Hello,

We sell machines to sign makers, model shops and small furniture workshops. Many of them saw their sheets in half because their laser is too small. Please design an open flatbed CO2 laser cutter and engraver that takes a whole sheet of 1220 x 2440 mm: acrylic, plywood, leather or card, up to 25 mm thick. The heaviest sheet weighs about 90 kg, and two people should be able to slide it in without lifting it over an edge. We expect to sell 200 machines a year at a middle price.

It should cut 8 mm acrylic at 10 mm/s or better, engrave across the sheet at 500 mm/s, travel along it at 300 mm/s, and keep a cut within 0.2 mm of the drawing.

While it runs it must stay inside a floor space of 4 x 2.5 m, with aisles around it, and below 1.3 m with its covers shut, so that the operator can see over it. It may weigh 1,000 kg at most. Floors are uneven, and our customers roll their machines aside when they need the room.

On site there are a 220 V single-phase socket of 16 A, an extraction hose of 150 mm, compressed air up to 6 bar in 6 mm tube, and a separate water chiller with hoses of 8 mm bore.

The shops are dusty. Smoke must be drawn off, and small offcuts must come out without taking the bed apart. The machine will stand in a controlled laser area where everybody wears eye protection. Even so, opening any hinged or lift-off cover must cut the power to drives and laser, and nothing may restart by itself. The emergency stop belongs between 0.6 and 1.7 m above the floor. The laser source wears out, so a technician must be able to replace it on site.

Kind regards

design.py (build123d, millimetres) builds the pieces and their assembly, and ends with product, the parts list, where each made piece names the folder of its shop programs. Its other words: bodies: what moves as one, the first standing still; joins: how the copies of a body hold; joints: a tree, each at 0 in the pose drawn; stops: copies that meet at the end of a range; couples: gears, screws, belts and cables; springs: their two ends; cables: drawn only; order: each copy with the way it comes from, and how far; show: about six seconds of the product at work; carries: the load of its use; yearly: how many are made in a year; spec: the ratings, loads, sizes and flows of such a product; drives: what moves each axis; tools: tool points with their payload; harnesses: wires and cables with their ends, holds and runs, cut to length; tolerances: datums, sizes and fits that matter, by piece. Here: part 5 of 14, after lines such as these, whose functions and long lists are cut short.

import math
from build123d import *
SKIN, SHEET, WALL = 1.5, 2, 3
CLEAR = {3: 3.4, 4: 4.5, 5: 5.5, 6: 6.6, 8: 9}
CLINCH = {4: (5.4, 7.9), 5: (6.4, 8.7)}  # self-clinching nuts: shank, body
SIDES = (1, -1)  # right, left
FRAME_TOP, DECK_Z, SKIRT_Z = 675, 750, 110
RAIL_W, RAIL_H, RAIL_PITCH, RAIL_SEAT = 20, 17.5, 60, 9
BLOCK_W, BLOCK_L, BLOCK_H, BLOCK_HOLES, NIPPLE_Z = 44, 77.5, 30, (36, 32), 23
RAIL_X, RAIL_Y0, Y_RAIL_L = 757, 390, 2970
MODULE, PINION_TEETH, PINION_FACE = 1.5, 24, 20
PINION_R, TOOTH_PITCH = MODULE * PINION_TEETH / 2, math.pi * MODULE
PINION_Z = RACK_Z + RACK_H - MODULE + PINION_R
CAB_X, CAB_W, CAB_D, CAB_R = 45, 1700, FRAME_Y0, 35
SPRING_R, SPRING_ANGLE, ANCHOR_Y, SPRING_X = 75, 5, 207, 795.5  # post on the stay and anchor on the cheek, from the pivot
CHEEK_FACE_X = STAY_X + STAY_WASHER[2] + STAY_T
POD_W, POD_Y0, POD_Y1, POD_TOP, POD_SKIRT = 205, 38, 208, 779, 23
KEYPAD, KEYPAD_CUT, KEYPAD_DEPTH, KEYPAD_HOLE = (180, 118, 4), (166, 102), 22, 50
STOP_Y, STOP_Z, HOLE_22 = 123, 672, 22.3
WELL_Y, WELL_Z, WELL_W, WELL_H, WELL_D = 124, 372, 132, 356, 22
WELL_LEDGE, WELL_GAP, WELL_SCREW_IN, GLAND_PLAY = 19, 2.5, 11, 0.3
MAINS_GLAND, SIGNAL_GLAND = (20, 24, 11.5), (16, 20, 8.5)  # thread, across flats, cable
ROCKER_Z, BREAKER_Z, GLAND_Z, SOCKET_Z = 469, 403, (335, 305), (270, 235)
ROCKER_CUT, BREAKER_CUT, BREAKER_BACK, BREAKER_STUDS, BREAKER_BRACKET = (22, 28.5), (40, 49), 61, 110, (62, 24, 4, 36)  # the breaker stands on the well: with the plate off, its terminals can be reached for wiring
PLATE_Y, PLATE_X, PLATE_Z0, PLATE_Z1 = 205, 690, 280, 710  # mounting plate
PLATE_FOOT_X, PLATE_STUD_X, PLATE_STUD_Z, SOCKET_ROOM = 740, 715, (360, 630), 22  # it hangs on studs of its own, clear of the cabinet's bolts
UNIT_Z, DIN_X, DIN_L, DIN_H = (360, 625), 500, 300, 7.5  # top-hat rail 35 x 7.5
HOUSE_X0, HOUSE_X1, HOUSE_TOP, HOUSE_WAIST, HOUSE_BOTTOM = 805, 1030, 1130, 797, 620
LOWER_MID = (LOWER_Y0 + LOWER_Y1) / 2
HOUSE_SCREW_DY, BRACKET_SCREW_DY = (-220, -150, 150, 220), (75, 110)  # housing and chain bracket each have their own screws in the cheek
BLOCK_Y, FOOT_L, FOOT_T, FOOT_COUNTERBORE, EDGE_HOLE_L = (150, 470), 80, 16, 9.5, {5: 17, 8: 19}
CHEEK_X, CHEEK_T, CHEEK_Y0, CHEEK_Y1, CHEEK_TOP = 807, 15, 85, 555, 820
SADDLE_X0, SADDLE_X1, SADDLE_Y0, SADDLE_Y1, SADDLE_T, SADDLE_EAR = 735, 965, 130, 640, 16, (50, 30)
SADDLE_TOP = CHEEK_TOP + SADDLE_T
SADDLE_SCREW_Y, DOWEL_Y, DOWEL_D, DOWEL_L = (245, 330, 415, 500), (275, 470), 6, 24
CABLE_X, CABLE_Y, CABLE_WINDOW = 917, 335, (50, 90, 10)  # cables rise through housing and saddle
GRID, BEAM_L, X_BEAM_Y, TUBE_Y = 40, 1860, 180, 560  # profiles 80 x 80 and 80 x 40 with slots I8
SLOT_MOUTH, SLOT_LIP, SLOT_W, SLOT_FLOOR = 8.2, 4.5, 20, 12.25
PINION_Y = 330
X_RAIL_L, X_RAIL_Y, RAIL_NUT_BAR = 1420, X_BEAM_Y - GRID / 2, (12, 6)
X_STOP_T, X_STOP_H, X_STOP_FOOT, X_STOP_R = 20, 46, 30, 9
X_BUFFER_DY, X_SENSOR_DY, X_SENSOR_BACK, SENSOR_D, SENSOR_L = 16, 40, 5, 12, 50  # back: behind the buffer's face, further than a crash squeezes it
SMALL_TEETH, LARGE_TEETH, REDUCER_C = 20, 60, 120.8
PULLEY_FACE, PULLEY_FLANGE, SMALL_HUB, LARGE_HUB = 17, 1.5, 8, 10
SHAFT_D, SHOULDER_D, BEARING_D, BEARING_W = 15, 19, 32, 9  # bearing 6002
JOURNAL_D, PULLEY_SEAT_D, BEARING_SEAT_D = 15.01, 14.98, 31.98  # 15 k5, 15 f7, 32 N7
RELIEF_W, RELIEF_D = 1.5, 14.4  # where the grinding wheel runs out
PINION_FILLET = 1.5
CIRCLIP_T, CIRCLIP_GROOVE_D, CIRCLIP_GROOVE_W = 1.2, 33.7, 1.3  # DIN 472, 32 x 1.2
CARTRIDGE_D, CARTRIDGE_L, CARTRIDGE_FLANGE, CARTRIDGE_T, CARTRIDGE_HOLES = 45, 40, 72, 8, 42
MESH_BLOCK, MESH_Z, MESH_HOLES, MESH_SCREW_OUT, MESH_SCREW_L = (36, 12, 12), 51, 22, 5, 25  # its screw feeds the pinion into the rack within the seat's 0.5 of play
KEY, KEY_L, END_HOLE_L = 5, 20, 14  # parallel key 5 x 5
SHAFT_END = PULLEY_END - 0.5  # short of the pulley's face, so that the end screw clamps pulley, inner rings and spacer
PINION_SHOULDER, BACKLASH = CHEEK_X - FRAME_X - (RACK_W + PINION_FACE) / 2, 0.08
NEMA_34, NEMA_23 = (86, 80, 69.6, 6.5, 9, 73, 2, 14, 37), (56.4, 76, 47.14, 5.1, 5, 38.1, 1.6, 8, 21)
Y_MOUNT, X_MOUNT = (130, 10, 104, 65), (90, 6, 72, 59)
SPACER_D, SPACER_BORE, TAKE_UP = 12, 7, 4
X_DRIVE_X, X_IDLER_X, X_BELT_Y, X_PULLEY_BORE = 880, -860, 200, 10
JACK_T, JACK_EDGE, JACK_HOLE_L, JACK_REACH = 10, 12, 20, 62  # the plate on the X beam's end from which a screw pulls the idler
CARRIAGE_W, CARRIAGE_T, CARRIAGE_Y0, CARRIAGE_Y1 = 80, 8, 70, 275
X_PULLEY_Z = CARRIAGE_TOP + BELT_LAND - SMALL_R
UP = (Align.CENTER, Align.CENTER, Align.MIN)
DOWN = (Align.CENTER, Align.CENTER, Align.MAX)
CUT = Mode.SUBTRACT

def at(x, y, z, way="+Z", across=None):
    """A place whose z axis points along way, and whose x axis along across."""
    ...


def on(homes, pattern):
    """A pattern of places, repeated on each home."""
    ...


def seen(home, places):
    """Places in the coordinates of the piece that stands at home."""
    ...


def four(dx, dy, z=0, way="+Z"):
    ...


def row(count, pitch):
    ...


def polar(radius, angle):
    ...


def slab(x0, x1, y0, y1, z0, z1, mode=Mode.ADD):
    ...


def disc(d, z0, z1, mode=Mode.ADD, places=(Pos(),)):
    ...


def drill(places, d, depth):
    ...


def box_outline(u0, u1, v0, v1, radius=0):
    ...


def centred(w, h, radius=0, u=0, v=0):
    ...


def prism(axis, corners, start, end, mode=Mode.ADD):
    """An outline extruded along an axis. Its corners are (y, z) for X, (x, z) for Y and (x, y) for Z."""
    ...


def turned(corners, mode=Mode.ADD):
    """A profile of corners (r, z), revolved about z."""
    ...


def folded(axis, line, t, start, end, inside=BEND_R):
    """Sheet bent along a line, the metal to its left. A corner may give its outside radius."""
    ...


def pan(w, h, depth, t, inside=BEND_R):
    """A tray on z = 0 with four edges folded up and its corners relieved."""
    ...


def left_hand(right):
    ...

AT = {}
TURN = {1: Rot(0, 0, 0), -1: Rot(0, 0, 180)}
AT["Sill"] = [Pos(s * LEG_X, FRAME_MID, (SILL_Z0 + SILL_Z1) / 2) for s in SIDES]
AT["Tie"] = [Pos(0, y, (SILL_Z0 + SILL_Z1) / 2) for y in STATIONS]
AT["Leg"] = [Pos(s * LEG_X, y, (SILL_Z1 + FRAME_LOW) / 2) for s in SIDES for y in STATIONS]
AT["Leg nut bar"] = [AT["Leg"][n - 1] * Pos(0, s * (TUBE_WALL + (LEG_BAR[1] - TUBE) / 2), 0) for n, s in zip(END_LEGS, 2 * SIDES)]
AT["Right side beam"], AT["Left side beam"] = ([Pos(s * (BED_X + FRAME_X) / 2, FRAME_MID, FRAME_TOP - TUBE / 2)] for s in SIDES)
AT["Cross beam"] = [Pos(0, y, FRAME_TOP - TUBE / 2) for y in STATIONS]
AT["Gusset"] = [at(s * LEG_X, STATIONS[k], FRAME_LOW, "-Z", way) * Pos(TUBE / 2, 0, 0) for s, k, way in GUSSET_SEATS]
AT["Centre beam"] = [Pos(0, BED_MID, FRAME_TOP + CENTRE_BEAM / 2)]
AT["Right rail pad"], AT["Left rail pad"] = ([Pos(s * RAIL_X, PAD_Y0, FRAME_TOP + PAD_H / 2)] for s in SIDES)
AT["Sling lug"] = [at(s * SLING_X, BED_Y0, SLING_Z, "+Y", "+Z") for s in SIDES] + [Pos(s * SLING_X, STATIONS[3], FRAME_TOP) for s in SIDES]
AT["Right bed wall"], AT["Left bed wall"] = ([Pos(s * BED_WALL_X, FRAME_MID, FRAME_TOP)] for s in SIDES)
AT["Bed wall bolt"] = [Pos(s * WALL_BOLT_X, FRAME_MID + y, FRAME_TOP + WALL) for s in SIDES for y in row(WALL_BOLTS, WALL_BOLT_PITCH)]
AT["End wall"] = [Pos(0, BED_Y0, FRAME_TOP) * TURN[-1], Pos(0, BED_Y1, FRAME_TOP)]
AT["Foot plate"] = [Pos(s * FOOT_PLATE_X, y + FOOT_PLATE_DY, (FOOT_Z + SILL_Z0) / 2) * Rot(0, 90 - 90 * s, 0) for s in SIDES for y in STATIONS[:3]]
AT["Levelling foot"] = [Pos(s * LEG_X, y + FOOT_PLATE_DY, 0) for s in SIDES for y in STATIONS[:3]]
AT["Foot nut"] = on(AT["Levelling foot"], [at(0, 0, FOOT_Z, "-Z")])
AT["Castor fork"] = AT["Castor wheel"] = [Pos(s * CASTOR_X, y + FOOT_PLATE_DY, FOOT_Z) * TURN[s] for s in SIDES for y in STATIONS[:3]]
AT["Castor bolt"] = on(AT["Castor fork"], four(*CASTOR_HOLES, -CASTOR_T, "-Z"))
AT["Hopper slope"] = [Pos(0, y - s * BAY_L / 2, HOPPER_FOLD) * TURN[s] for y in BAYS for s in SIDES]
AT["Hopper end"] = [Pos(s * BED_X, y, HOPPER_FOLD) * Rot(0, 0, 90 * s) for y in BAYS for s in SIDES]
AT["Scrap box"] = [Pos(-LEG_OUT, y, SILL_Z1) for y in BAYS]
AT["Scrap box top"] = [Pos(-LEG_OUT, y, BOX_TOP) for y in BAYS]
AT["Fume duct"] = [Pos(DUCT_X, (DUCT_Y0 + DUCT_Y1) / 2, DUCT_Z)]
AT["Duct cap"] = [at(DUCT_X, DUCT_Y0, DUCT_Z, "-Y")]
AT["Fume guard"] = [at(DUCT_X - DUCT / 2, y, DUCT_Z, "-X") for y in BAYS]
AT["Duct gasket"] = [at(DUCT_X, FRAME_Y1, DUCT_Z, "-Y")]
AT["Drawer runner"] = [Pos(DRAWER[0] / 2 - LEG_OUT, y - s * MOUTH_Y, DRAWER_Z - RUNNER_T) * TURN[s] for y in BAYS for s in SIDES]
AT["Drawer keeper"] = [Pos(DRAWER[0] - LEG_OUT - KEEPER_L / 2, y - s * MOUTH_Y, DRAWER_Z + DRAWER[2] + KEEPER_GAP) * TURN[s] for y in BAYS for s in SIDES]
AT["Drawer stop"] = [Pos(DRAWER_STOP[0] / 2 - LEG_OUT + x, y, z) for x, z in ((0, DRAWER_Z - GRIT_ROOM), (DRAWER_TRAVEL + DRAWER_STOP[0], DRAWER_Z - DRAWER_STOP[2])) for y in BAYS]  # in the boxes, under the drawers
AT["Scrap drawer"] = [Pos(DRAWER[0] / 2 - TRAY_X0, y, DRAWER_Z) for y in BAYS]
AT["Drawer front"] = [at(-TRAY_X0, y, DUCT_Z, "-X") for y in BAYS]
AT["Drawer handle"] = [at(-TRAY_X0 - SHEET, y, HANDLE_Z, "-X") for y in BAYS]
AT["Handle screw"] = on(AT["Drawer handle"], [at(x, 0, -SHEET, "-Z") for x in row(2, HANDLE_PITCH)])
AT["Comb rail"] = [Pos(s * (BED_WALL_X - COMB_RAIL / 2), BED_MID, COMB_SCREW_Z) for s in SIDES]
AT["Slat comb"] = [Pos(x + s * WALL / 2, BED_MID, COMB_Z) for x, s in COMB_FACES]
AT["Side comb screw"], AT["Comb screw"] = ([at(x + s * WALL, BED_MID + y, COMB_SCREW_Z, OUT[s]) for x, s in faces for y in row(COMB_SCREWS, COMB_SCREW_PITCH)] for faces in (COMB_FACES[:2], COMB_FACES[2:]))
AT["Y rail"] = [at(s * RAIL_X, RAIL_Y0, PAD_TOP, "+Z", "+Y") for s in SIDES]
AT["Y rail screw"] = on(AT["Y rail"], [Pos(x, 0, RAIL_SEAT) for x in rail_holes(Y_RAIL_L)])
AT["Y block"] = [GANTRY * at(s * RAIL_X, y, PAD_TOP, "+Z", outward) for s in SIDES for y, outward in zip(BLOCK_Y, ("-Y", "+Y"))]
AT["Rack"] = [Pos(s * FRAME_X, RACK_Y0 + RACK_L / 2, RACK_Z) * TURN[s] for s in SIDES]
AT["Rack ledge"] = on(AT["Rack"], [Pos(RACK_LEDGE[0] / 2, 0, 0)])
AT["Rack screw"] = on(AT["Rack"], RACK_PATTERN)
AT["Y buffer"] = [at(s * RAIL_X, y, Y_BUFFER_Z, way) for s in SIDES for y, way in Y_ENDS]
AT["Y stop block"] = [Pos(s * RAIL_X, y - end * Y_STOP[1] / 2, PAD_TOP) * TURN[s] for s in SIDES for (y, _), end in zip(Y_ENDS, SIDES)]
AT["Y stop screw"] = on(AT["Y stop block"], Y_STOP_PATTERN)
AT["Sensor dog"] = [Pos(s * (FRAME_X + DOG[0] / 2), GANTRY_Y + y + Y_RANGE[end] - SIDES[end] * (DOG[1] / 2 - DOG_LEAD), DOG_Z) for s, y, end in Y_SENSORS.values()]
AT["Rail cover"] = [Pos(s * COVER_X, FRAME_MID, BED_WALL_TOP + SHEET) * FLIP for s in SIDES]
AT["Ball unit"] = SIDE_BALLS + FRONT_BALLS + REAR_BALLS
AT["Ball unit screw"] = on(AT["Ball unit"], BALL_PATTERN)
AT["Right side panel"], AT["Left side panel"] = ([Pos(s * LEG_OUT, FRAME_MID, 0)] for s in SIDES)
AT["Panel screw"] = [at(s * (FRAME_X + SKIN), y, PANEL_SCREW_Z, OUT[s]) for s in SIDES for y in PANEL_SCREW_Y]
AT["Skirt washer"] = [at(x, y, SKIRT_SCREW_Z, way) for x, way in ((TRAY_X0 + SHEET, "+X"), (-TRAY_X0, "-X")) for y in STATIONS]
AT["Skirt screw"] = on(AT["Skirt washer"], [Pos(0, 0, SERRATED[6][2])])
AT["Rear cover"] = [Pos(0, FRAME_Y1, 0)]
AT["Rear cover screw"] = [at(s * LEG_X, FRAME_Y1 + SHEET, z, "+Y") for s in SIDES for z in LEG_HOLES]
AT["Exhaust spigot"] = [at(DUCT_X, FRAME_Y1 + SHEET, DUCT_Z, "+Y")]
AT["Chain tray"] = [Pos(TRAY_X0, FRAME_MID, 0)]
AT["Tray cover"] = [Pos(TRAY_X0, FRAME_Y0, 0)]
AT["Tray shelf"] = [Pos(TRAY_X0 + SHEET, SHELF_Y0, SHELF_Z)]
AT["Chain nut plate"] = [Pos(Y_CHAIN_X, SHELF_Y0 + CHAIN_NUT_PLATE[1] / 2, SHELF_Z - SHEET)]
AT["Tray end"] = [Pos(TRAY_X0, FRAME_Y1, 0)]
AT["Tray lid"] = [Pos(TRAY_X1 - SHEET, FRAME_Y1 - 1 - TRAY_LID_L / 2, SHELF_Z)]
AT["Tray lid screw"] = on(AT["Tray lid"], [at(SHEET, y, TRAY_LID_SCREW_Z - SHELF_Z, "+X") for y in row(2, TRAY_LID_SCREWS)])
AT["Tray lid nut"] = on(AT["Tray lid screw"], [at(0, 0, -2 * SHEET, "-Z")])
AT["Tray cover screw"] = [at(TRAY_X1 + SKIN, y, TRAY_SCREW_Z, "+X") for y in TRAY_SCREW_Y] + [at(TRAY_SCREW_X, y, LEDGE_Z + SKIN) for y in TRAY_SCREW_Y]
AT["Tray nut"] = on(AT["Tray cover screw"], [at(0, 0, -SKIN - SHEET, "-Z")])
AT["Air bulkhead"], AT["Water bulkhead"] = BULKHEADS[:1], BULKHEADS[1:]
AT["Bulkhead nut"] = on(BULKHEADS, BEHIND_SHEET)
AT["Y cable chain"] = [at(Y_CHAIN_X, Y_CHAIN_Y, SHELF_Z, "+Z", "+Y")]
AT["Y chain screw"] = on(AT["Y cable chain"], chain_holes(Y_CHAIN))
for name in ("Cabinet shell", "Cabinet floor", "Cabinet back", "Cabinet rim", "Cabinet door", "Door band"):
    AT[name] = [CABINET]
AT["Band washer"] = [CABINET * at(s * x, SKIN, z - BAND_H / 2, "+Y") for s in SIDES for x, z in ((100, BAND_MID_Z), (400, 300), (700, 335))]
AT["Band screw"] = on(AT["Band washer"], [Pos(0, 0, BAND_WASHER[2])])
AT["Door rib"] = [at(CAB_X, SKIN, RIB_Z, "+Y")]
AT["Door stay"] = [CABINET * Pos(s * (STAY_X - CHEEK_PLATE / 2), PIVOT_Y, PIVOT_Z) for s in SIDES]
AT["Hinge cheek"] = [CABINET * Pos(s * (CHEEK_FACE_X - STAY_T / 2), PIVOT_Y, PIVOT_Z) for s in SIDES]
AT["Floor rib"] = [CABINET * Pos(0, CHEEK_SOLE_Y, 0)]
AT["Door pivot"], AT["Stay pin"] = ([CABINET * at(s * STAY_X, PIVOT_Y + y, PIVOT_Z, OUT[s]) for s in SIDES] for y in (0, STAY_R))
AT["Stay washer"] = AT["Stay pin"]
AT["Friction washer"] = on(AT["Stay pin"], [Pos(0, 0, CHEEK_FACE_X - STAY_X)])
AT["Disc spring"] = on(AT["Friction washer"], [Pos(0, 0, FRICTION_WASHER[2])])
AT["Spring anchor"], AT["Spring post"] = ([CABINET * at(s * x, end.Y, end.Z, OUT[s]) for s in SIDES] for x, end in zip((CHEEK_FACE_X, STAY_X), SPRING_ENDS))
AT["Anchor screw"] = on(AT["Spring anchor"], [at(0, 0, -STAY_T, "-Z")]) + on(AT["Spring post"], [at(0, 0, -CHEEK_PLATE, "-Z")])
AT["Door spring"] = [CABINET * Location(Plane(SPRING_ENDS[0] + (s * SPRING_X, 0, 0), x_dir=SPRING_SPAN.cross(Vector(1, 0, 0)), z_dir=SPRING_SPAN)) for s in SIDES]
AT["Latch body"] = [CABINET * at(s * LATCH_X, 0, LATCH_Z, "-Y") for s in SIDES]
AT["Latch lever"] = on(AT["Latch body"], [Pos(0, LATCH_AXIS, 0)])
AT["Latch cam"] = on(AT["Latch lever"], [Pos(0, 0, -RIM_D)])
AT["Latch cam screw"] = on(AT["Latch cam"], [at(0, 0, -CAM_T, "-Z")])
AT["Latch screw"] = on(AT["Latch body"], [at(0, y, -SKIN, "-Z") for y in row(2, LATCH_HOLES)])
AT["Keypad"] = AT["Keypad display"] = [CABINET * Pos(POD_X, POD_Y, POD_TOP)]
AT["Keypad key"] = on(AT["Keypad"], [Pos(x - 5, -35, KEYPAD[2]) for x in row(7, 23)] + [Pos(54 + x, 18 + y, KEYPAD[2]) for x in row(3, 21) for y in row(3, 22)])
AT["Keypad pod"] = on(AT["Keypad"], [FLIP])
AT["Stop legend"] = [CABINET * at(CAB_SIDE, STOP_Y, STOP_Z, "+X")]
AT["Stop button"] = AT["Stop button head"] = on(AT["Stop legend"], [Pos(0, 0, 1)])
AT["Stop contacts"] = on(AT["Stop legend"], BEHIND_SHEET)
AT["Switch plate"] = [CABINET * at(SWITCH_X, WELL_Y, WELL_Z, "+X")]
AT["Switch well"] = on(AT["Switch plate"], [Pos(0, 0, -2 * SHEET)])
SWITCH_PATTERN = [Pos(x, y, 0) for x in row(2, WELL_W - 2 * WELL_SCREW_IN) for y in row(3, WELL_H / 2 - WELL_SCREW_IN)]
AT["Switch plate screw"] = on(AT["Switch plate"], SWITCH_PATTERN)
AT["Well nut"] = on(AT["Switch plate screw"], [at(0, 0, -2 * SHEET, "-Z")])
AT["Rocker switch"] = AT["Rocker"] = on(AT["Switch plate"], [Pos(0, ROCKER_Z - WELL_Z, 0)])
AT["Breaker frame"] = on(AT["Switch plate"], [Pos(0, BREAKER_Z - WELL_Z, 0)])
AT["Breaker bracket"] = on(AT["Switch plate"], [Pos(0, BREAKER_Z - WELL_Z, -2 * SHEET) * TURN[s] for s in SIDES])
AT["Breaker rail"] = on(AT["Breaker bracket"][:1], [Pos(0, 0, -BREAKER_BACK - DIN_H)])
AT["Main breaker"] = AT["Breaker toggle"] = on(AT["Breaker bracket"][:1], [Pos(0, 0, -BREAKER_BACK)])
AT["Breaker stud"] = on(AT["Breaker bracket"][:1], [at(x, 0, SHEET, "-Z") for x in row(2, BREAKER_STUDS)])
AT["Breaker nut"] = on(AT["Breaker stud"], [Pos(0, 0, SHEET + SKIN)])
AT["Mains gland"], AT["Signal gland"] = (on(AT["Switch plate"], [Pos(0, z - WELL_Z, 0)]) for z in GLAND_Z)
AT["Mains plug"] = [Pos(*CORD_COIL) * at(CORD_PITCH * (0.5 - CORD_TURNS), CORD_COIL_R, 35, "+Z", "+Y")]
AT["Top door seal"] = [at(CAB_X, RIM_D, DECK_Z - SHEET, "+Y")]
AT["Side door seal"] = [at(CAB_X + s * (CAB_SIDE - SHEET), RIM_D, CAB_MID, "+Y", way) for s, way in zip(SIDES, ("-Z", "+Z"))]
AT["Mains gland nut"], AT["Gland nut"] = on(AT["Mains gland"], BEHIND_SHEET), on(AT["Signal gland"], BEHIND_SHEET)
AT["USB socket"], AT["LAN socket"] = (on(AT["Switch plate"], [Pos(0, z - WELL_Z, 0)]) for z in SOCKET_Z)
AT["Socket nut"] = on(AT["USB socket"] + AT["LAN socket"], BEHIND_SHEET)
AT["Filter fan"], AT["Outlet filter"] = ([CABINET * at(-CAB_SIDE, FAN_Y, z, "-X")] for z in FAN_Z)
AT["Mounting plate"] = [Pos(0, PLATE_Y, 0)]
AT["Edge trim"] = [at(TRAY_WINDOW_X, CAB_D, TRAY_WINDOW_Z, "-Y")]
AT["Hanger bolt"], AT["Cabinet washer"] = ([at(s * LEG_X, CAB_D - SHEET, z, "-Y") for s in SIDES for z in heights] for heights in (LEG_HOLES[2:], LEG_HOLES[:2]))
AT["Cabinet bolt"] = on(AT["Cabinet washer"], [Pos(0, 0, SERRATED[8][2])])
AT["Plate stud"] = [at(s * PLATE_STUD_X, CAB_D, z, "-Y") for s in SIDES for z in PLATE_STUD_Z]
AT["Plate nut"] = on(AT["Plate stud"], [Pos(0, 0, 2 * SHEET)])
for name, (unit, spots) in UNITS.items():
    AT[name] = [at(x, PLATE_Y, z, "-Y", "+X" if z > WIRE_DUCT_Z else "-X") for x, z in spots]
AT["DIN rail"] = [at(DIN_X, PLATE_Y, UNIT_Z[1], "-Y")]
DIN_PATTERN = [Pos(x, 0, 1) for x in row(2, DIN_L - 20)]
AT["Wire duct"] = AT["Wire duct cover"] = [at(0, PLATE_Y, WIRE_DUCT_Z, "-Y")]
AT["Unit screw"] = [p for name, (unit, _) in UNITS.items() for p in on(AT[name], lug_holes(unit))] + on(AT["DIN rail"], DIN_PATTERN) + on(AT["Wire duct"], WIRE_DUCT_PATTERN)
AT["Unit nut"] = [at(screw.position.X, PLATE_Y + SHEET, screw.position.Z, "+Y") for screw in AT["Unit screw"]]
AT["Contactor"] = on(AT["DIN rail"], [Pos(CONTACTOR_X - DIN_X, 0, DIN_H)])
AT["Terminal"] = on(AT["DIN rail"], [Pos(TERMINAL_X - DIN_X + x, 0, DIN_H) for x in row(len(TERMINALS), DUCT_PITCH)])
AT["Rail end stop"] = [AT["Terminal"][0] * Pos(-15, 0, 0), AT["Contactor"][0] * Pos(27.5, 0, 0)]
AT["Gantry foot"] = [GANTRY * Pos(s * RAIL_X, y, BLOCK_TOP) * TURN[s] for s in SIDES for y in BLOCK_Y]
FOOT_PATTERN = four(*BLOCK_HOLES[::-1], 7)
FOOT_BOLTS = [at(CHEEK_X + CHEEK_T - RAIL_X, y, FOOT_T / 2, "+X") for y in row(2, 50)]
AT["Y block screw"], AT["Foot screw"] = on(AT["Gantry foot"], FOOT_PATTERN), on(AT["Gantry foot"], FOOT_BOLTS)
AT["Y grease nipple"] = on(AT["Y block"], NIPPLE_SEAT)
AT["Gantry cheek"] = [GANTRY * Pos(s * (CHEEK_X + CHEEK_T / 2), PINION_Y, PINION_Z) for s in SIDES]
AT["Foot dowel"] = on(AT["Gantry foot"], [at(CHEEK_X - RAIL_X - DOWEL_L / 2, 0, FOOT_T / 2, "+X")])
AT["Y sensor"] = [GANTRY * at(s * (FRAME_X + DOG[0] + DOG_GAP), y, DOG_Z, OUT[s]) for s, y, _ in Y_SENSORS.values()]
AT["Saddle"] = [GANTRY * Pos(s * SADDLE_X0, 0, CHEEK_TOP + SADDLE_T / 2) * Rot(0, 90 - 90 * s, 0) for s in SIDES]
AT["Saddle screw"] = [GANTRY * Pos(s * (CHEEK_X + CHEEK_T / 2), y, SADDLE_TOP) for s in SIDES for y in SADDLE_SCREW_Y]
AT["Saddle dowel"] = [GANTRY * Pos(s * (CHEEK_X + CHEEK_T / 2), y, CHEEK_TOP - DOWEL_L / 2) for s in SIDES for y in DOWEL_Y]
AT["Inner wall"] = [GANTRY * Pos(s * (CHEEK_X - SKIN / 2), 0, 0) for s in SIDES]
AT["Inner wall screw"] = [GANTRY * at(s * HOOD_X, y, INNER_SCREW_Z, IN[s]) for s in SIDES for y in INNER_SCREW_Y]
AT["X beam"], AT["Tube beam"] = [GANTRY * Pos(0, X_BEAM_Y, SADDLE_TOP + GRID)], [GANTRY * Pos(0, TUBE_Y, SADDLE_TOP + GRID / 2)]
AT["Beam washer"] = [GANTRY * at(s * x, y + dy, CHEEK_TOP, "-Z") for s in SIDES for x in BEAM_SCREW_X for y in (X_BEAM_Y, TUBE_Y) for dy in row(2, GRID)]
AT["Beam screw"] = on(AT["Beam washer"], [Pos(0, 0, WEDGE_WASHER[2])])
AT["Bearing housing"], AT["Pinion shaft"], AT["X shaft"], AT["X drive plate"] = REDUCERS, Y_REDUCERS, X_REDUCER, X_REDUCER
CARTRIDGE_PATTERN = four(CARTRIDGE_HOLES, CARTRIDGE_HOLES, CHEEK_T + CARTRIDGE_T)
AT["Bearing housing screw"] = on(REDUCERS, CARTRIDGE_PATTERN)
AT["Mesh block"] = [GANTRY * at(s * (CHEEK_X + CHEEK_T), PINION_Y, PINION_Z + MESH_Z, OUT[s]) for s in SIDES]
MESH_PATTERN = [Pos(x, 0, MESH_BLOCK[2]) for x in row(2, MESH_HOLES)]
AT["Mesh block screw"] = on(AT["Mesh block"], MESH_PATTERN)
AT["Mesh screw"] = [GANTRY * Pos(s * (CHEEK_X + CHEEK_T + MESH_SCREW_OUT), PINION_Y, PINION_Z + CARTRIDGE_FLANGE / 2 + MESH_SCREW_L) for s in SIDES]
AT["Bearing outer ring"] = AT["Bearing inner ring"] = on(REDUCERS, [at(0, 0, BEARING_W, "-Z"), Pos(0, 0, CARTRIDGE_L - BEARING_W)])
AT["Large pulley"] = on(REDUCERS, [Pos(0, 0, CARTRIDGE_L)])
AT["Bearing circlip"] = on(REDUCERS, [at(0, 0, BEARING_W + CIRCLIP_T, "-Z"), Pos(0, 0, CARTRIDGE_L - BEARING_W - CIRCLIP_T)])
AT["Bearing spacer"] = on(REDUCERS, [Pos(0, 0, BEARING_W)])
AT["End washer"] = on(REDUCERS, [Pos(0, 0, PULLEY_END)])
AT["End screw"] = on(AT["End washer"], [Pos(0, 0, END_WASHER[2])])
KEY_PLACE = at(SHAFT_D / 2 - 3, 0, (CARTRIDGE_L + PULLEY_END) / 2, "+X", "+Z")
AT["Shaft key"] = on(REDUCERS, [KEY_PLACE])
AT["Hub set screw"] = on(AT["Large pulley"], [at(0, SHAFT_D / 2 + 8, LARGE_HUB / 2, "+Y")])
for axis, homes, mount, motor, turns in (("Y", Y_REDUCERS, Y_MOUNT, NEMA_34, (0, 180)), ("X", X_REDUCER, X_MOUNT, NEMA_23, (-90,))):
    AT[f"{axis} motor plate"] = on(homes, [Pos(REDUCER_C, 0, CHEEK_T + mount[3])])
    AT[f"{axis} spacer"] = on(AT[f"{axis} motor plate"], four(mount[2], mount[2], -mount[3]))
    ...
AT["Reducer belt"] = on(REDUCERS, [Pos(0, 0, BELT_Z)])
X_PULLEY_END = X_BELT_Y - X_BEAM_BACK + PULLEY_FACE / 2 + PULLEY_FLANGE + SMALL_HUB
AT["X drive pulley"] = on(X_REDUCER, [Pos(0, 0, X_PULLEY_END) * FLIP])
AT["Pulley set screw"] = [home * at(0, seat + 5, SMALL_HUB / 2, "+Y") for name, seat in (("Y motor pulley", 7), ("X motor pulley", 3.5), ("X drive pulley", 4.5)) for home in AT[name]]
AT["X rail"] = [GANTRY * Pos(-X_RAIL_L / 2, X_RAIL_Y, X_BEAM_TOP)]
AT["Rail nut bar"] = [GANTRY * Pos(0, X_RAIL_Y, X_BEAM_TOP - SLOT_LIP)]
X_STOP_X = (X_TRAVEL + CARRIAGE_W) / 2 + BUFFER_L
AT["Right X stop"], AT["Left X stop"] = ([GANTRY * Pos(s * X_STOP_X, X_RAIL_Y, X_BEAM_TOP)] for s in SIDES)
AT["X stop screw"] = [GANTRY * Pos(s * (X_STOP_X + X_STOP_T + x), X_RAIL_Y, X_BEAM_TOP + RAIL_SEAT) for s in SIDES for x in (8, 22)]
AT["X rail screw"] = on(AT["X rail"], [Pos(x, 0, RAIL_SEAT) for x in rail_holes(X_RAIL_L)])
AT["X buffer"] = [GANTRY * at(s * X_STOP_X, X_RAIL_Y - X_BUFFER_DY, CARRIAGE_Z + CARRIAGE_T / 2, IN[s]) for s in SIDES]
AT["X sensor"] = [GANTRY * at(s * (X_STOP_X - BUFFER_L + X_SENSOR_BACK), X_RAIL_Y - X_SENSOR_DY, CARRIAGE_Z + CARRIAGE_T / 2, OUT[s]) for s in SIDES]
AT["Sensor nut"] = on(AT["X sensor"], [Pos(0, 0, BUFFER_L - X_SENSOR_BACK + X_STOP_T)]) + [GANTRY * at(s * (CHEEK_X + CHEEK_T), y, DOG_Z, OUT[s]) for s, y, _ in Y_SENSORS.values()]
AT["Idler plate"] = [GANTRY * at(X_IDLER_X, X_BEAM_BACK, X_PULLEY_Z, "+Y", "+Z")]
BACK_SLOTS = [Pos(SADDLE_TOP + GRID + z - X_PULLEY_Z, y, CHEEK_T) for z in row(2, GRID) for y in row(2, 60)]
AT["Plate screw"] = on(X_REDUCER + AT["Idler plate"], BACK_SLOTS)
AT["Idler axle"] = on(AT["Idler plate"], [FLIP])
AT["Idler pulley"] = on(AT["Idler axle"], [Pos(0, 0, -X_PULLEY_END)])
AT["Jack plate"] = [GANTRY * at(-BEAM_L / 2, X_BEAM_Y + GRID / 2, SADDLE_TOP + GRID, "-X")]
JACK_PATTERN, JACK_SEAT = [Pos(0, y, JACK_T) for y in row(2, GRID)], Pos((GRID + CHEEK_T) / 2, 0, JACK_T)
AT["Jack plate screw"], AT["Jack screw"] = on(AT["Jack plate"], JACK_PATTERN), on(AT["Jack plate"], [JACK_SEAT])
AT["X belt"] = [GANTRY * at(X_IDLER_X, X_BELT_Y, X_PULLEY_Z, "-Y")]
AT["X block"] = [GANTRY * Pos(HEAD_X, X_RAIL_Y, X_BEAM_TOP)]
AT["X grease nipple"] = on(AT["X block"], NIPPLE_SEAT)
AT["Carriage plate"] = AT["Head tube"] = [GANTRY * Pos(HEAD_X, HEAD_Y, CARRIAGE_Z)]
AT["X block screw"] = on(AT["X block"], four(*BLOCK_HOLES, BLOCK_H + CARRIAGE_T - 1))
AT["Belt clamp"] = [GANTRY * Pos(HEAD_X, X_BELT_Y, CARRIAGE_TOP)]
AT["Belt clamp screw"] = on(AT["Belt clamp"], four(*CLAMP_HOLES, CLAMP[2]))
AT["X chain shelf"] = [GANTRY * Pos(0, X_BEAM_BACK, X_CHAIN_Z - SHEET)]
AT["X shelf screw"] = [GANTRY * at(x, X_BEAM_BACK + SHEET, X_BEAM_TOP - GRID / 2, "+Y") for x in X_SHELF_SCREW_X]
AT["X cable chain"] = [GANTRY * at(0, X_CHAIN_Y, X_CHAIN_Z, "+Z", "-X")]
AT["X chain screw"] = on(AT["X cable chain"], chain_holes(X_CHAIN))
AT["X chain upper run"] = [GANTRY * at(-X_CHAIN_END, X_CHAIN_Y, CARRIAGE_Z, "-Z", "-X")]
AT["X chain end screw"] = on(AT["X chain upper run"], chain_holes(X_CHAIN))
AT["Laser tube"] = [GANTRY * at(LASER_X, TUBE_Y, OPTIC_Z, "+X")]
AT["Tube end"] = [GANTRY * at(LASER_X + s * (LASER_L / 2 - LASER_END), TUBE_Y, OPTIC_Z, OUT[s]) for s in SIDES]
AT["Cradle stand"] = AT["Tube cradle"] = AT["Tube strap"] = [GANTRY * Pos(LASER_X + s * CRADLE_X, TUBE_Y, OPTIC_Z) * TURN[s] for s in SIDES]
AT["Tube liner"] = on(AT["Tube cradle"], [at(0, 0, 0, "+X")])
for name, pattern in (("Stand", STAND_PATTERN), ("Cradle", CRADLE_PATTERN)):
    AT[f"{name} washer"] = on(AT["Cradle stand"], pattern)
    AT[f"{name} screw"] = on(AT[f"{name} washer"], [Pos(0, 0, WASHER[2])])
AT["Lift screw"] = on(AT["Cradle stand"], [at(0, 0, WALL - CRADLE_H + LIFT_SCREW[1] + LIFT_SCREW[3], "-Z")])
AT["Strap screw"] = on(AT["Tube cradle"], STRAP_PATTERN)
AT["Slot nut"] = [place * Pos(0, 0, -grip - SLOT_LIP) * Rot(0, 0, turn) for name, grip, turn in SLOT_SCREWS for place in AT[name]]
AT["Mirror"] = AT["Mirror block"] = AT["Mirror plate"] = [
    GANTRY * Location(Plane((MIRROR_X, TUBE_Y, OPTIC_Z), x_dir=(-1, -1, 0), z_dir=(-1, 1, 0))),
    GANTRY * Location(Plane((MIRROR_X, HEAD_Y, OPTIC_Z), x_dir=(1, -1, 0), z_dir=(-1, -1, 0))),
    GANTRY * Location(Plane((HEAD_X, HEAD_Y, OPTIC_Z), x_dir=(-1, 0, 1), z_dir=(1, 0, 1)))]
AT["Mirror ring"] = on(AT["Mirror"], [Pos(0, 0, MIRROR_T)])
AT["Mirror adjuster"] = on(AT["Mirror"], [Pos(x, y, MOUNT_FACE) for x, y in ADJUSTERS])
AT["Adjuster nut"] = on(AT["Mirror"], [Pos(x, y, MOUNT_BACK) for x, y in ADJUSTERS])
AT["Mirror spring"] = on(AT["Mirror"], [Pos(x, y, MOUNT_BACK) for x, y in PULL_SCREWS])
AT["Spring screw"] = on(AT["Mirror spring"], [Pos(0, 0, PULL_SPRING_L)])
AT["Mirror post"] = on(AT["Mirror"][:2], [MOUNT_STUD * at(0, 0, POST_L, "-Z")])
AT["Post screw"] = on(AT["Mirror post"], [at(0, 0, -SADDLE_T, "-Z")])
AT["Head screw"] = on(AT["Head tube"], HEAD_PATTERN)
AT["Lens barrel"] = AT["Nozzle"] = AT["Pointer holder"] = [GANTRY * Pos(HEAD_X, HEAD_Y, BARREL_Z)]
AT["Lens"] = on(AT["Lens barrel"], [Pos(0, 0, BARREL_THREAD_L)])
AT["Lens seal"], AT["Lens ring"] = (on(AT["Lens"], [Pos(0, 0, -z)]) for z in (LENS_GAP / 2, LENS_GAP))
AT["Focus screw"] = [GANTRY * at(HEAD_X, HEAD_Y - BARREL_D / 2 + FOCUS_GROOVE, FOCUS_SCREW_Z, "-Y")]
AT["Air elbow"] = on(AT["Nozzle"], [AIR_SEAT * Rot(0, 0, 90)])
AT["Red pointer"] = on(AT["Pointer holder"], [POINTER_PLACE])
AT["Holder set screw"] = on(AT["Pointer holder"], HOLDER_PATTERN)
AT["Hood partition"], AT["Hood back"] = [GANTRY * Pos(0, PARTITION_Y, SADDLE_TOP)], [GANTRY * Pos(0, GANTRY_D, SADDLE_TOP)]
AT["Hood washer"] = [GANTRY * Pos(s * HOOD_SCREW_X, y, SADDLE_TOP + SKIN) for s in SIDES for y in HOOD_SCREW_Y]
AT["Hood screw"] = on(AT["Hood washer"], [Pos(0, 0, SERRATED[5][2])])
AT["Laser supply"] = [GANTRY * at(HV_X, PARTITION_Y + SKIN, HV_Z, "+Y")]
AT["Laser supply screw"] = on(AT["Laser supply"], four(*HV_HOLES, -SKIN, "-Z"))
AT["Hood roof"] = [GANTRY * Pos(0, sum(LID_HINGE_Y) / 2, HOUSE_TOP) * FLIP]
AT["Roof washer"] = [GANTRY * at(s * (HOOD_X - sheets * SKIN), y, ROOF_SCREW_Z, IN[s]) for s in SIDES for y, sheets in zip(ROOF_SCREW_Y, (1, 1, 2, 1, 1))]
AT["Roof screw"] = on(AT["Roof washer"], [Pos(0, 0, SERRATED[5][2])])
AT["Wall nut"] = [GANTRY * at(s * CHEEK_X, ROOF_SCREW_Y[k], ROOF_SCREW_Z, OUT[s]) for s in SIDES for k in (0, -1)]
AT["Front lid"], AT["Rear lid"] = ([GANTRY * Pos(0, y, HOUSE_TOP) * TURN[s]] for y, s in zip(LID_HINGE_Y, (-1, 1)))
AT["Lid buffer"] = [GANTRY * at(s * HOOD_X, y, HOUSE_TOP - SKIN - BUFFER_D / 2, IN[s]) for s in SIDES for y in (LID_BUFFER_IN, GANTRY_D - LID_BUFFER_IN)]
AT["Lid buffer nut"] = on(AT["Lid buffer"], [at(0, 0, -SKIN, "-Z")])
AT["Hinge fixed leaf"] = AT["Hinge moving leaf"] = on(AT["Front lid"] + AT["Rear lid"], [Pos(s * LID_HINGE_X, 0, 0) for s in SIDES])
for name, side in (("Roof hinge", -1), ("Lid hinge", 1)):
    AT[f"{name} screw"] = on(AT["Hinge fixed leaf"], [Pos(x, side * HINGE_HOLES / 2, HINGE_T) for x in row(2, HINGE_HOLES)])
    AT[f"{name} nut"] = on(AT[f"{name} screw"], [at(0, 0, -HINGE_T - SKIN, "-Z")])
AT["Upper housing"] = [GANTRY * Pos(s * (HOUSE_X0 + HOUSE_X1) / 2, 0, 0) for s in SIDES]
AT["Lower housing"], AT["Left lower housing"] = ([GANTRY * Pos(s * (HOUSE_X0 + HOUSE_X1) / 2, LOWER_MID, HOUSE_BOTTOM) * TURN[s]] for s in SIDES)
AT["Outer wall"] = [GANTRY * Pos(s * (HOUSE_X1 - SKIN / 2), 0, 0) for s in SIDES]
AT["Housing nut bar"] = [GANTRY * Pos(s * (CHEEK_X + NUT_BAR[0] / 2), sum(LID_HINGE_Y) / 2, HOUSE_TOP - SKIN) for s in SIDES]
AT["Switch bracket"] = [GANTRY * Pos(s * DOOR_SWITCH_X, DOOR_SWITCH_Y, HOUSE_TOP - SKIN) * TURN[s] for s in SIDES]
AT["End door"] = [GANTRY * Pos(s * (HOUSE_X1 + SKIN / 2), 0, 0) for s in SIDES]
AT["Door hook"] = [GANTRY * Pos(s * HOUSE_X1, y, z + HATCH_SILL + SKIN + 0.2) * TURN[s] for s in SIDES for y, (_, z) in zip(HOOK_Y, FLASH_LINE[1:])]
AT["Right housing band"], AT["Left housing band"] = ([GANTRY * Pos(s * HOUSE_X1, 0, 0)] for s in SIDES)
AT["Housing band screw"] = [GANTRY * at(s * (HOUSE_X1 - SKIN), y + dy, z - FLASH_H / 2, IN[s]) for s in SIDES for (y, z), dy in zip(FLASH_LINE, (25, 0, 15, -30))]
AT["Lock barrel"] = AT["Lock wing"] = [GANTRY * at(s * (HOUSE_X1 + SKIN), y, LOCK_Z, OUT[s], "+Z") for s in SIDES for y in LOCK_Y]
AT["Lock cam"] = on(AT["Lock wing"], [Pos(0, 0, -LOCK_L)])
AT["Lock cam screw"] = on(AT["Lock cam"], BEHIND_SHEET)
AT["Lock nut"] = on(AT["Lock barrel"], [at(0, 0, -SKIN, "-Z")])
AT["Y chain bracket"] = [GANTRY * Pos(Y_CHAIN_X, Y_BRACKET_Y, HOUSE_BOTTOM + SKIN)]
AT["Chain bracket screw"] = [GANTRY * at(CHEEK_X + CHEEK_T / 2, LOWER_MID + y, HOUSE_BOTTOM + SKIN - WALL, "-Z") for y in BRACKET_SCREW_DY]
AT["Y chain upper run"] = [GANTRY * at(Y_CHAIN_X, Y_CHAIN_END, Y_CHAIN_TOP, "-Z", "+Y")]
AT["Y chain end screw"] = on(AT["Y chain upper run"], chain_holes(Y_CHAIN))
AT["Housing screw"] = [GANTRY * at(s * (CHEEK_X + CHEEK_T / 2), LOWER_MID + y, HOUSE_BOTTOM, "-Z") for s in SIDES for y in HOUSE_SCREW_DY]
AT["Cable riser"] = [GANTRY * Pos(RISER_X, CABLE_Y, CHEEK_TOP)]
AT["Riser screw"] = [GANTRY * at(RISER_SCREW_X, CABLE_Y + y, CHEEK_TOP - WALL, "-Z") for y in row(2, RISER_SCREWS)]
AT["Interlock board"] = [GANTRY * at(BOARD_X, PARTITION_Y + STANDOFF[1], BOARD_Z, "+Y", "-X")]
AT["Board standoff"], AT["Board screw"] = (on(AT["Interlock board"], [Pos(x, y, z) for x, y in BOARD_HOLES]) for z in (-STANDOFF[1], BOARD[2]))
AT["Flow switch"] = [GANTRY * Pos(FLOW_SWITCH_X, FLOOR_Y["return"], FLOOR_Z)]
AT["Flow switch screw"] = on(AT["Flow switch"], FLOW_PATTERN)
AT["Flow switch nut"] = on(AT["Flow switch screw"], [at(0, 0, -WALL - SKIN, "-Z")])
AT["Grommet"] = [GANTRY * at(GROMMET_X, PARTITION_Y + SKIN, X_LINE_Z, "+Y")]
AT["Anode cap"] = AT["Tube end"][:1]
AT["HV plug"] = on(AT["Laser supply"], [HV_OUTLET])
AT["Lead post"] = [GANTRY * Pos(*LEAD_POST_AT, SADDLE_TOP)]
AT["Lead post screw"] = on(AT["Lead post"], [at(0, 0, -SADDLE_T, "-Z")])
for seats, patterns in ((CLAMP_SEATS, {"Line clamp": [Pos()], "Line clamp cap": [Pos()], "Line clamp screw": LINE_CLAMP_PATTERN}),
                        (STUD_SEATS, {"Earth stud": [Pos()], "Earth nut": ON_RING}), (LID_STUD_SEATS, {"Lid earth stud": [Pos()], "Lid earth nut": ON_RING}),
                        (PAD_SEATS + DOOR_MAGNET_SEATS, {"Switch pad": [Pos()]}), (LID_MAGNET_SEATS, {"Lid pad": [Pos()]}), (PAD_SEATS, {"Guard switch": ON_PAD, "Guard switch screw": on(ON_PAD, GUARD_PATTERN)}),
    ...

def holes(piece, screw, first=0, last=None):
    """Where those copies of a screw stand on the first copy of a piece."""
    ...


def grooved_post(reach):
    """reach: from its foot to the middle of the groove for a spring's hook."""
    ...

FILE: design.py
def make_spring_anchor():
    return grooved_post(SPRING_X - CHEEK_FACE_X)


def make_keypad_pod():
    rise = POD_TOP - DECK_Z
    with BuildPart() as pod:
        pan(POD_W, POD_Y1 - POD_Y0, rise + POD_SKIRT, SHEET)
        prism("Y", box_outline(-POD_W / 2, POD_W, rise, rise + 3 * CAB_R, CAB_R), -CAB_D, CAB_D, CUT)  # scribed to the cabinet's corner
        prism("Z", centred(*KEYPAD_CUT), 0, SHEET, CUT)
    return pod.part


def make_switch_well():
    with BuildPart() as well:
        pan(WELL_W + 2 * SHEET, WELL_H + 2 * SHEET, WELL_D, SHEET)
        prism("Z", centred(WELL_W - 2 * WELL_LEDGE, WELL_H - 2 * WELL_LEDGE, 5), 0, SHEET, CUT)
        drill(holes("Switch well", "Well nut"), CLINCH[4][0], SHEET)
        disc(4, 0, SHEET, CUT, holes("Switch well", "Breaker stud"))
    return well.part

def make_switch_plate():
    with BuildPart() as plate:
        prism("Z", centred(WELL_W - 2 * WELL_GAP, WELL_H - 2 * WELL_GAP, 3), -SHEET, 0)
        drill(SWITCH_PATTERN, CLEAR[4], SHEET)
        for cut_out, z in ((ROCKER_CUT, ROCKER_Z), (BREAKER_CUT, BREAKER_Z)):
            prism("Z", centred(*cut_out, 0, 0, z - WELL_Z), -SHEET, 0, CUT)
        for z, gland in zip(GLAND_Z, (MAINS_GLAND, SIGNAL_GLAND)):
            drill([Pos(0, z - WELL_Z, 0)], gland[0] + GLAND_PLAY, SHEET)
        drill([Pos(0, z - WELL_Z, 0) for z in SOCKET_Z], HOLE_22, SHEET)
    return plate.part


def make_breaker_bracket():
    (foot, side, toe, wide), deep = BREAKER_BRACKET, -BREAKER_BACK - DIN_H
    with BuildPart() as bracket:
        folded("Y", [(foot, 0), (side, 0), (side, deep), (toe, deep)], SKIN, *row(2, wide))
        drill([Pos(BREAKER_STUDS / 2, 0, 0)], CLEAR[4], SKIN)
    return bracket.part


def top_hat(length):
    """DIN rail 35 x 7.5."""
    near = [(-17.5, 6.5), (-13.5, 6.5), (-13.5, 0), (13.5, 0), (13.5, 6.5), (17.5, 6.5)]
    prism("X", near + [(17.5, 7.5), (12.5, 7.5), (12.5, 1), (-12.5, 1), (-12.5, 7.5), (-17.5, 7.5)], -length / 2, length / 2)


def make_breaker_rail():
    with BuildPart() as rail:
        top_hat(40)
    return rail.part


def make_din_rail():
    with BuildPart() as rail:
        top_hat(DIN_L)
        drill(DIN_PATTERN, CLEAR[4], 1)
    return rail.part


def make_mounting_plate():
    rise, foot = CAB_D - 2 * SHEET - PLATE_Y, PLATE_FOOT_X
    with BuildPart() as plate:
        folded("Z", [(-foot, rise), (-PLATE_X, rise), (-PLATE_X, 0), (PLATE_X, 0), (PLATE_X, rise), (foot, rise)], SHEET, PLATE_Z0, PLATE_Z1)
        disc(SOCKET_ROOM, 0, SHEET, CUT, holes("Mounting plate", "Cabinet washer") + holes("Mounting plate", "Hanger bolt"))
        drill(holes("Mounting plate", "Plate nut"), CLEAR[6], SHEET)
        drill(holes("Mounting plate", "Unit nut"), CLINCH[4][0], SHEET)
    return plate.part


# ================================================================ Gantry structure
def make_gantry_foot():
    with BuildPart() as foot:
        prism("Z", box_outline(-BLOCK_W / 2 - 2, CHEEK_X - RAIL_X, -FOOT_L / 2, FOOT_L / 2, 2), 0, FOOT_T)
        drill(FOOT_PATTERN, CLEAR[5], FOOT_T)  # square block 20 table
        disc(FOOT_COUNTERBORE, 0, FOOT_T, CUT, FOOT_PATTERN)
        drill(FOOT_BOLTS, 8, CHEEK_T + EDGE_HOLE_L[8])
        disc(DOWEL_D, -3, DOWEL_L, CUT, holes("Gantry foot", "Foot dowel", 0, 1))
    return foot.part


def reducer_holes(mount):
    """In a plate from z = 0 to CHEEK_T: the bearing housing's seat and screws, and the spacers' screws."""
    return [([Pos(0, 0, CHEEK_T)], CARTRIDGE_D + 0.5, CHEEK_T), (CARTRIDGE_PATTERN, 5, CHEEK_T + CARTRIDGE_T), (on([Pos(REDUCER_C, 0, 0)], four(mount[2], mount[2], CHEEK_T)), 6, CHEEK_T)]


def make_gantry_cheek():
    here = lambda screw: holes("Gantry cheek", screw, 0, len(AT[screw]) // 2)
    with BuildPart() as cheek:
        prism("X", box_outline(CHEEK_Y0 - PINION_Y, CHEEK_Y1 - PINION_Y, HOUSE_BOTTOM + SKIN - PINION_Z, CHEEK_TOP - PINION_Z, 3), -CHEEK_T / 2, CHEEK_T / 2)
        for places, d, depth in reducer_holes(Y_MOUNT):
            drill(on(here("Pinion shaft"), places), d, depth)
        drill(here("Foot screw"), CLEAR[8], CHEEK_T)
        drill(here("Saddle screw"), 8, SADDLE_T + EDGE_HOLE_L[8])
        disc(DOWEL_D, -3, DOWEL_L, CUT, here("Saddle dowel"))
        disc(DOWEL_D, 0, 2 * DOWEL_L, CUT, here("Foot dowel"))
        drill(here("Mesh block screw"), 5, MESH_BLOCK[2] + CHEEK_T)
        drill(here("Inner wall screw"), 5, SKIN + CHEEK_T)
        drill([at(0, LOWER_MID + y - PINION_Y, HOUSE_BOTTOM + SKIN - PINION_Z, "-Z") for y in HOUSE_SCREW_DY + BRACKET_SCREW_DY], 5, EDGE_HOLE_L[5])
        disc(SENSOR_D, 0, 2 * CHEEK_T, CUT, holes("Gantry cheek", "Y sensor"))  # sensor M12 x 1
    return cheek.part


def make_saddle():
    wide, ear_x, ear_y = SADDLE_X1 - SADDLE_X0, SADDLE_X1 - SADDLE_X0 - SADDLE_EAR[0], SADDLE_Y0 - SADDLE_EAR[1]
    with BuildPart() as saddle:
        prism("Z", [(0, SADDLE_Y0, 3), (ear_x, SADDLE_Y0, 10), (ear_x, ear_y, 5), (wide, ear_y, 5), (wide, SADDLE_Y1, 5), (0, SADDLE_Y1, 3)], -SADDLE_T / 2, SADDLE_T / 2)
        drill(holes("Saddle", "Saddle screw") + holes("Saddle", "Beam washer") + seen(AT["Saddle"][1], AT["Post screw"]), CLEAR[8], SADDLE_T)
        drill(holes("Saddle", "Hood washer") + holes("Saddle", "Riser screw"), 5, SADDLE_T + WALL)
        drill(holes("Saddle", "Lead post screw"), CLEAR[5], SADDLE_T)
        disc(DOWEL_D, 0, 2 * DOWEL_L, CUT, holes("Saddle", "Saddle dowel"))
        prism("Z", centred(*CABLE_WINDOW, CABLE_X - SADDLE_X0, CABLE_Y), -SADDLE_T / 2, SADDLE_T / 2, CUT)
    return saddle.part


def slotted_profile(across, high):
    """Aluminium profile of so many grids, with slots I8, along x."""
    w, h, mouth = across * GRID, high * GRID, SLOT_MOUTH / 2
    half = [(mouth, 1), (mouth, -SLOT_LIP), (SLOT_W / 2, -SLOT_LIP), (SLOT_W / 2, -7.25), (5, -SLOT_FLOOR)]
    slots = [Pos(s * u, s * h / 2) * TURN[s] for s in SIDES for u in row(across, GRID)] + [Pos(s * w / 2, v) * Rot(0, 0, -90 * s) for s in SIDES for v in row(high, GRID)]
    with BuildPart() as beam:
        with BuildSketch(Plane.YZ):
            RectangleRounded(w, h, 4)
            with Locations(*slots):
                Polygon(*[(-u, v) for u, v in half], *half[::-1], align=None, mode=CUT)
            with GridLocations(GRID, GRID, across, high):
                Circle(3.4, mode=CUT)
            RectangleRounded(26, 20 if high == 1 else 26, 3, mode=CUT)
            RectangleRounded(14, h - 9, 2, mode=CUT)
            if high > 1:
                RectangleRounded(w - 9, 14, 2, mode=CUT)
        extrude(amount=BEAM_L / 2, both=True)
    return beam.part


def make_x_beam():
    with BuildPart() as beam:
        add(slotted_profile(2, 2))
        drill(holes("X beam", "Jack plate screw"), 8, JACK_T + JACK_HOLE_L)
    return beam.part


def make_tube_beam():
    return slotted_profile(2, 1)


def make_rail_nut_bar():
    with BuildPart() as bar:
        Box(2 * (X_STOP_X + X_STOP_T + X_STOP_FOOT), *RAIL_NUT_BAR, align=DOWN)
        drill(holes("Rail nut bar", "X rail screw") + holes("Rail nut bar", "X stop screw"), 5, 25)
    return bar.part


# ================================================================ Reducers
def make_bearing_housing():
    body, seat, flange, collar = CARTRIDGE_D / 2, BEARING_SEAT_D / 2, CARTRIDGE_FLANGE / 2, CHEEK_T + CARTRIDGE_T
    with BuildPart() as housing:
        turned([(seat + 0.5, 0), (body - 1, 0), (body, 1), (body, CHEEK_T), (flange - 0.5, CHEEK_T), (flange, CHEEK_T + 0.5), (flange, collar - 0.5), (flange - 0.5, collar), (body, collar),
                (body, CARTRIDGE_L - 1), (body - 1, CARTRIDGE_L), (seat + 0.5, CARTRIDGE_L), (seat, CARTRIDGE_L - 1), (seat, 1)])  # housing seat 6002, one bore for both
        disc(CIRCLIP_GROOVE_D, 0, CIRCLIP_GROOVE_W, CUT, holes("Bearing housing", "Bearing circlip", 0, 2))
        drill(CARTRIDGE_PATTERN, CLEAR[5], CARTRIDGE_T)
    return housing.part


def make_mesh_block():
    with BuildPart() as block:
        Box(*MESH_BLOCK, align=UP)
        drill(MESH_PATTERN, CLEAR[5], MESH_BLOCK[2])
        drill([at(0, MESH_BLOCK[1] / 2, MESH_SCREW_OUT, "+Y")], 5, MESH_BLOCK[1])
    return block.part


def make_bearing_spacer():
    return make_sleeve(SHOULDER_D, SHAFT_D + 0.2, 0, CARTRIDGE_L - 2 * BEARING_W)


def reducer_shaft(shoulder):
    """From its shoulder through both bearings to the large pulley's keyseat and the end screw's thread."""
    journal, seat = JOURNAL_D / 2, PULLEY_SEAT_D / 2
    turned([(0, -shoulder), (SHOULDER_D / 2, -shoulder), (SHOULDER_D / 2, 0), (RELIEF_D / 2, 0), (RELIEF_D / 2, RELIEF_W), (journal, RELIEF_W), (journal, CARTRIDGE_L), (seat, CARTRIDGE_L),
            (seat, SHAFT_END - 0.8), (seat - 0.8, SHAFT_END), (0, SHAFT_END)])  # shaft seats 6002
    prism("X", centred(KEY, KEY_L, KEY / 2, 0, KEY_PLACE.position.Z), KEY_PLACE.position.X, SHAFT_D, CUT)  # keyed shaft 15
    drill([Pos(0, 0, SHAFT_END)], 5, END_HOLE_L)


def make_pinion_shaft():
    base, root, tip = PINION_R * math.cos(math.radians(20)), PINION_R - 1.25 * MODULE, PINION_R + MODULE
    involute = lambda r: math.degrees(math.tan(math.acos(base / r)) - math.acos(base / r))
    half = lambda r: math.degrees((TOOTH_PITCH / 4 - BACKLASH / 2) / PINION_R) + involute(PINION_R) - involute(max(r, base))
    flank = [base + (tip - base) * f for f in (0, 0.4, 1)]
    near, far = -PINION_SHOULDER, -PINION_SHOULDER - PINION_FACE
    with BuildPart() as pinion:
        with BuildSketch(Plane.XY.offset(near)):
            with BuildLine():
                for k in range(PINION_TEETH):
                    a, b = 360 * k / PINION_TEETH, 360 * (k + 1) / PINION_TEETH
                    for s in SIDES:
                        Line(polar(root, a + s * half(root)), polar(base, a + s * half(base)))
                        ThreePointArc(*[polar(r, a + s * half(r)) for r in flank])
                    ThreePointArc(polar(tip, a - half(tip)), polar(tip, a), polar(tip, a + half(tip)))
                    Line(polar(root, a + half(root)), polar(root, b - half(root)))
            make_face()
        extrude(amount=PINION_FACE, dir=(0, 0, -1))
        for z, s in ((near, 1), (far, -1)):  # chamfers on the teeth's ends
            turned([(tip - 2, z + s), (tip + 1, z + s), (tip + 1, z - 2 * s)], CUT)
        reducer_shaft(PINION_SHOULDER)
        fillet([edge for edge in pinion.edges().filter_by(GeomType.CIRCLE).filter_by_position(Axis.Z, near - 1, near + 1) if math.isclose(edge.radius, SHOULDER_D / 2)], PINION_FILLET)
    return pinion.part


def make_x_shaft():
    end = X_PULLEY_END - SMALL_HUB - PULLEY_FACE - 2 * PULLEY_FLANGE
    with BuildPart() as shaft:
        reducer_shaft(-X_PULLEY_END)
        disc(X_PULLEY_BORE - 0.02, end, X_PULLEY_END)
        chamfer(shaft.edges().group_by(Axis.Z)[0], 0.5)
        slab(-5, 5, X_PULLEY_BORE / 2 - 0.5, X_PULLEY_BORE, X_PULLEY_END - SMALL_HUB, X_PULLEY_END - 1, CUT)  # flat for the set screw
    return shaft.part


def motor_plate(mount, motor):
    side, thick, square, _ = mount
    with BuildPart() as plate:
        with BuildSketch():
            RectangleRounded(side, side, 6)
            Circle(motor[5] / 2 + 0.05, mode=CUT)  # NEMA mount
            with GridLocations(motor[2], motor[2], 2, 2):
                Circle(int(motor[3]) / 2, mode=CUT)
            with GridLocations(square, square, 2, 2):  # slots to tension the belt
                SlotCenterToCenter(TAKE_UP, CLEAR[6], mode=CUT)
        extrude(amount=thick)
    return plate.part


def spacer(mount):
    with BuildPart() as sleeve:
        disc(SPACER_D, 0, mount[3])
        disc(SPACER_BORE, 0, mount[3], CUT)
    return sleeve.part


def make_y_motor_plate():
    return motor_plate(Y_MOUNT, NEMA_34)


def make_x_motor_plate():
    return motor_plate(X_MOUNT, NEMA_23)


def make_y_spacer():
    return spacer(Y_MOUNT)


def make_x_spacer():
    return spacer(X_MOUNT)


def beam_plate(top):
    """A plate on the X beam's rear slots; its x points up from the pulley's axis."""
    prism("Z", box_outline(SADDLE_TOP + 8 - X_PULLEY_Z, top, -X_MOUNT[0] / 2, X_MOUNT[0] / 2, 6), 0, CHEEK_T)
    drill(BACK_SLOTS, CLEAR[8], CHEEK_T)


def make_x_drive_plate():
    with BuildPart() as plate:
        beam_plate(REDUCER_C + X_MOUNT[0] / 2)
        for places, d, depth in reducer_holes(X_MOUNT):
            drill(places, d, depth)
    return plate.part


def make_idler_plate():
    with BuildPart() as plate:
        beam_plate(15)
        disc(8, 0, CHEEK_T, CUT)
        drill(holes("Idler plate", "Jack screw"), 6, JACK_REACH)
    return plate.part


def make_jack_plate():
    with BuildPart() as plate:
        prism("Z", box_outline(-JACK_EDGE, JACK_SEAT.position.X + JACK_EDGE, -GRID / 2 - JACK_EDGE, GRID / 2 + JACK_EDGE, 6), 0, JACK_T)
        drill(JACK_PATTERN, CLEAR[8], JACK_T)
        drill([JACK_SEAT], CLEAR[6], JACK_T)
    return plate.part


def make_right_x_stop():
    axis_z, half, end, front = BLOCK_H + CARRIAGE_T / 2, X_STOP_FOOT / 2, X_STOP_T + X_STOP_FOOT, -X_SENSOR_DY - SENSOR_D
    with BuildPart() as stop:
        prism("Z", [(0, front, 2), (X_STOP_T, front, 2), (X_STOP_T, -half, X_STOP_R), (end, -half, 4), (end, half, 4), (0, half, 2)], 0, X_STOP_H)
        slab(X_STOP_T, end, front, half, RAIL_SEAT, X_STOP_H, CUT)
        drill(holes("Right X stop", "X stop screw"), CLEAR[5], RAIL_SEAT)
        drill([at(0, -X_BUFFER_DY, axis_z, "-X")], 6, X_STOP_T)
        drill([at(0, -X_SENSOR_DY, axis_z, "-X")], SENSOR_D, X_STOP_T)  # sensor M12 x 1
    return stop.part


def make_left_x_stop():
    return left_hand(make_right_x_stop())
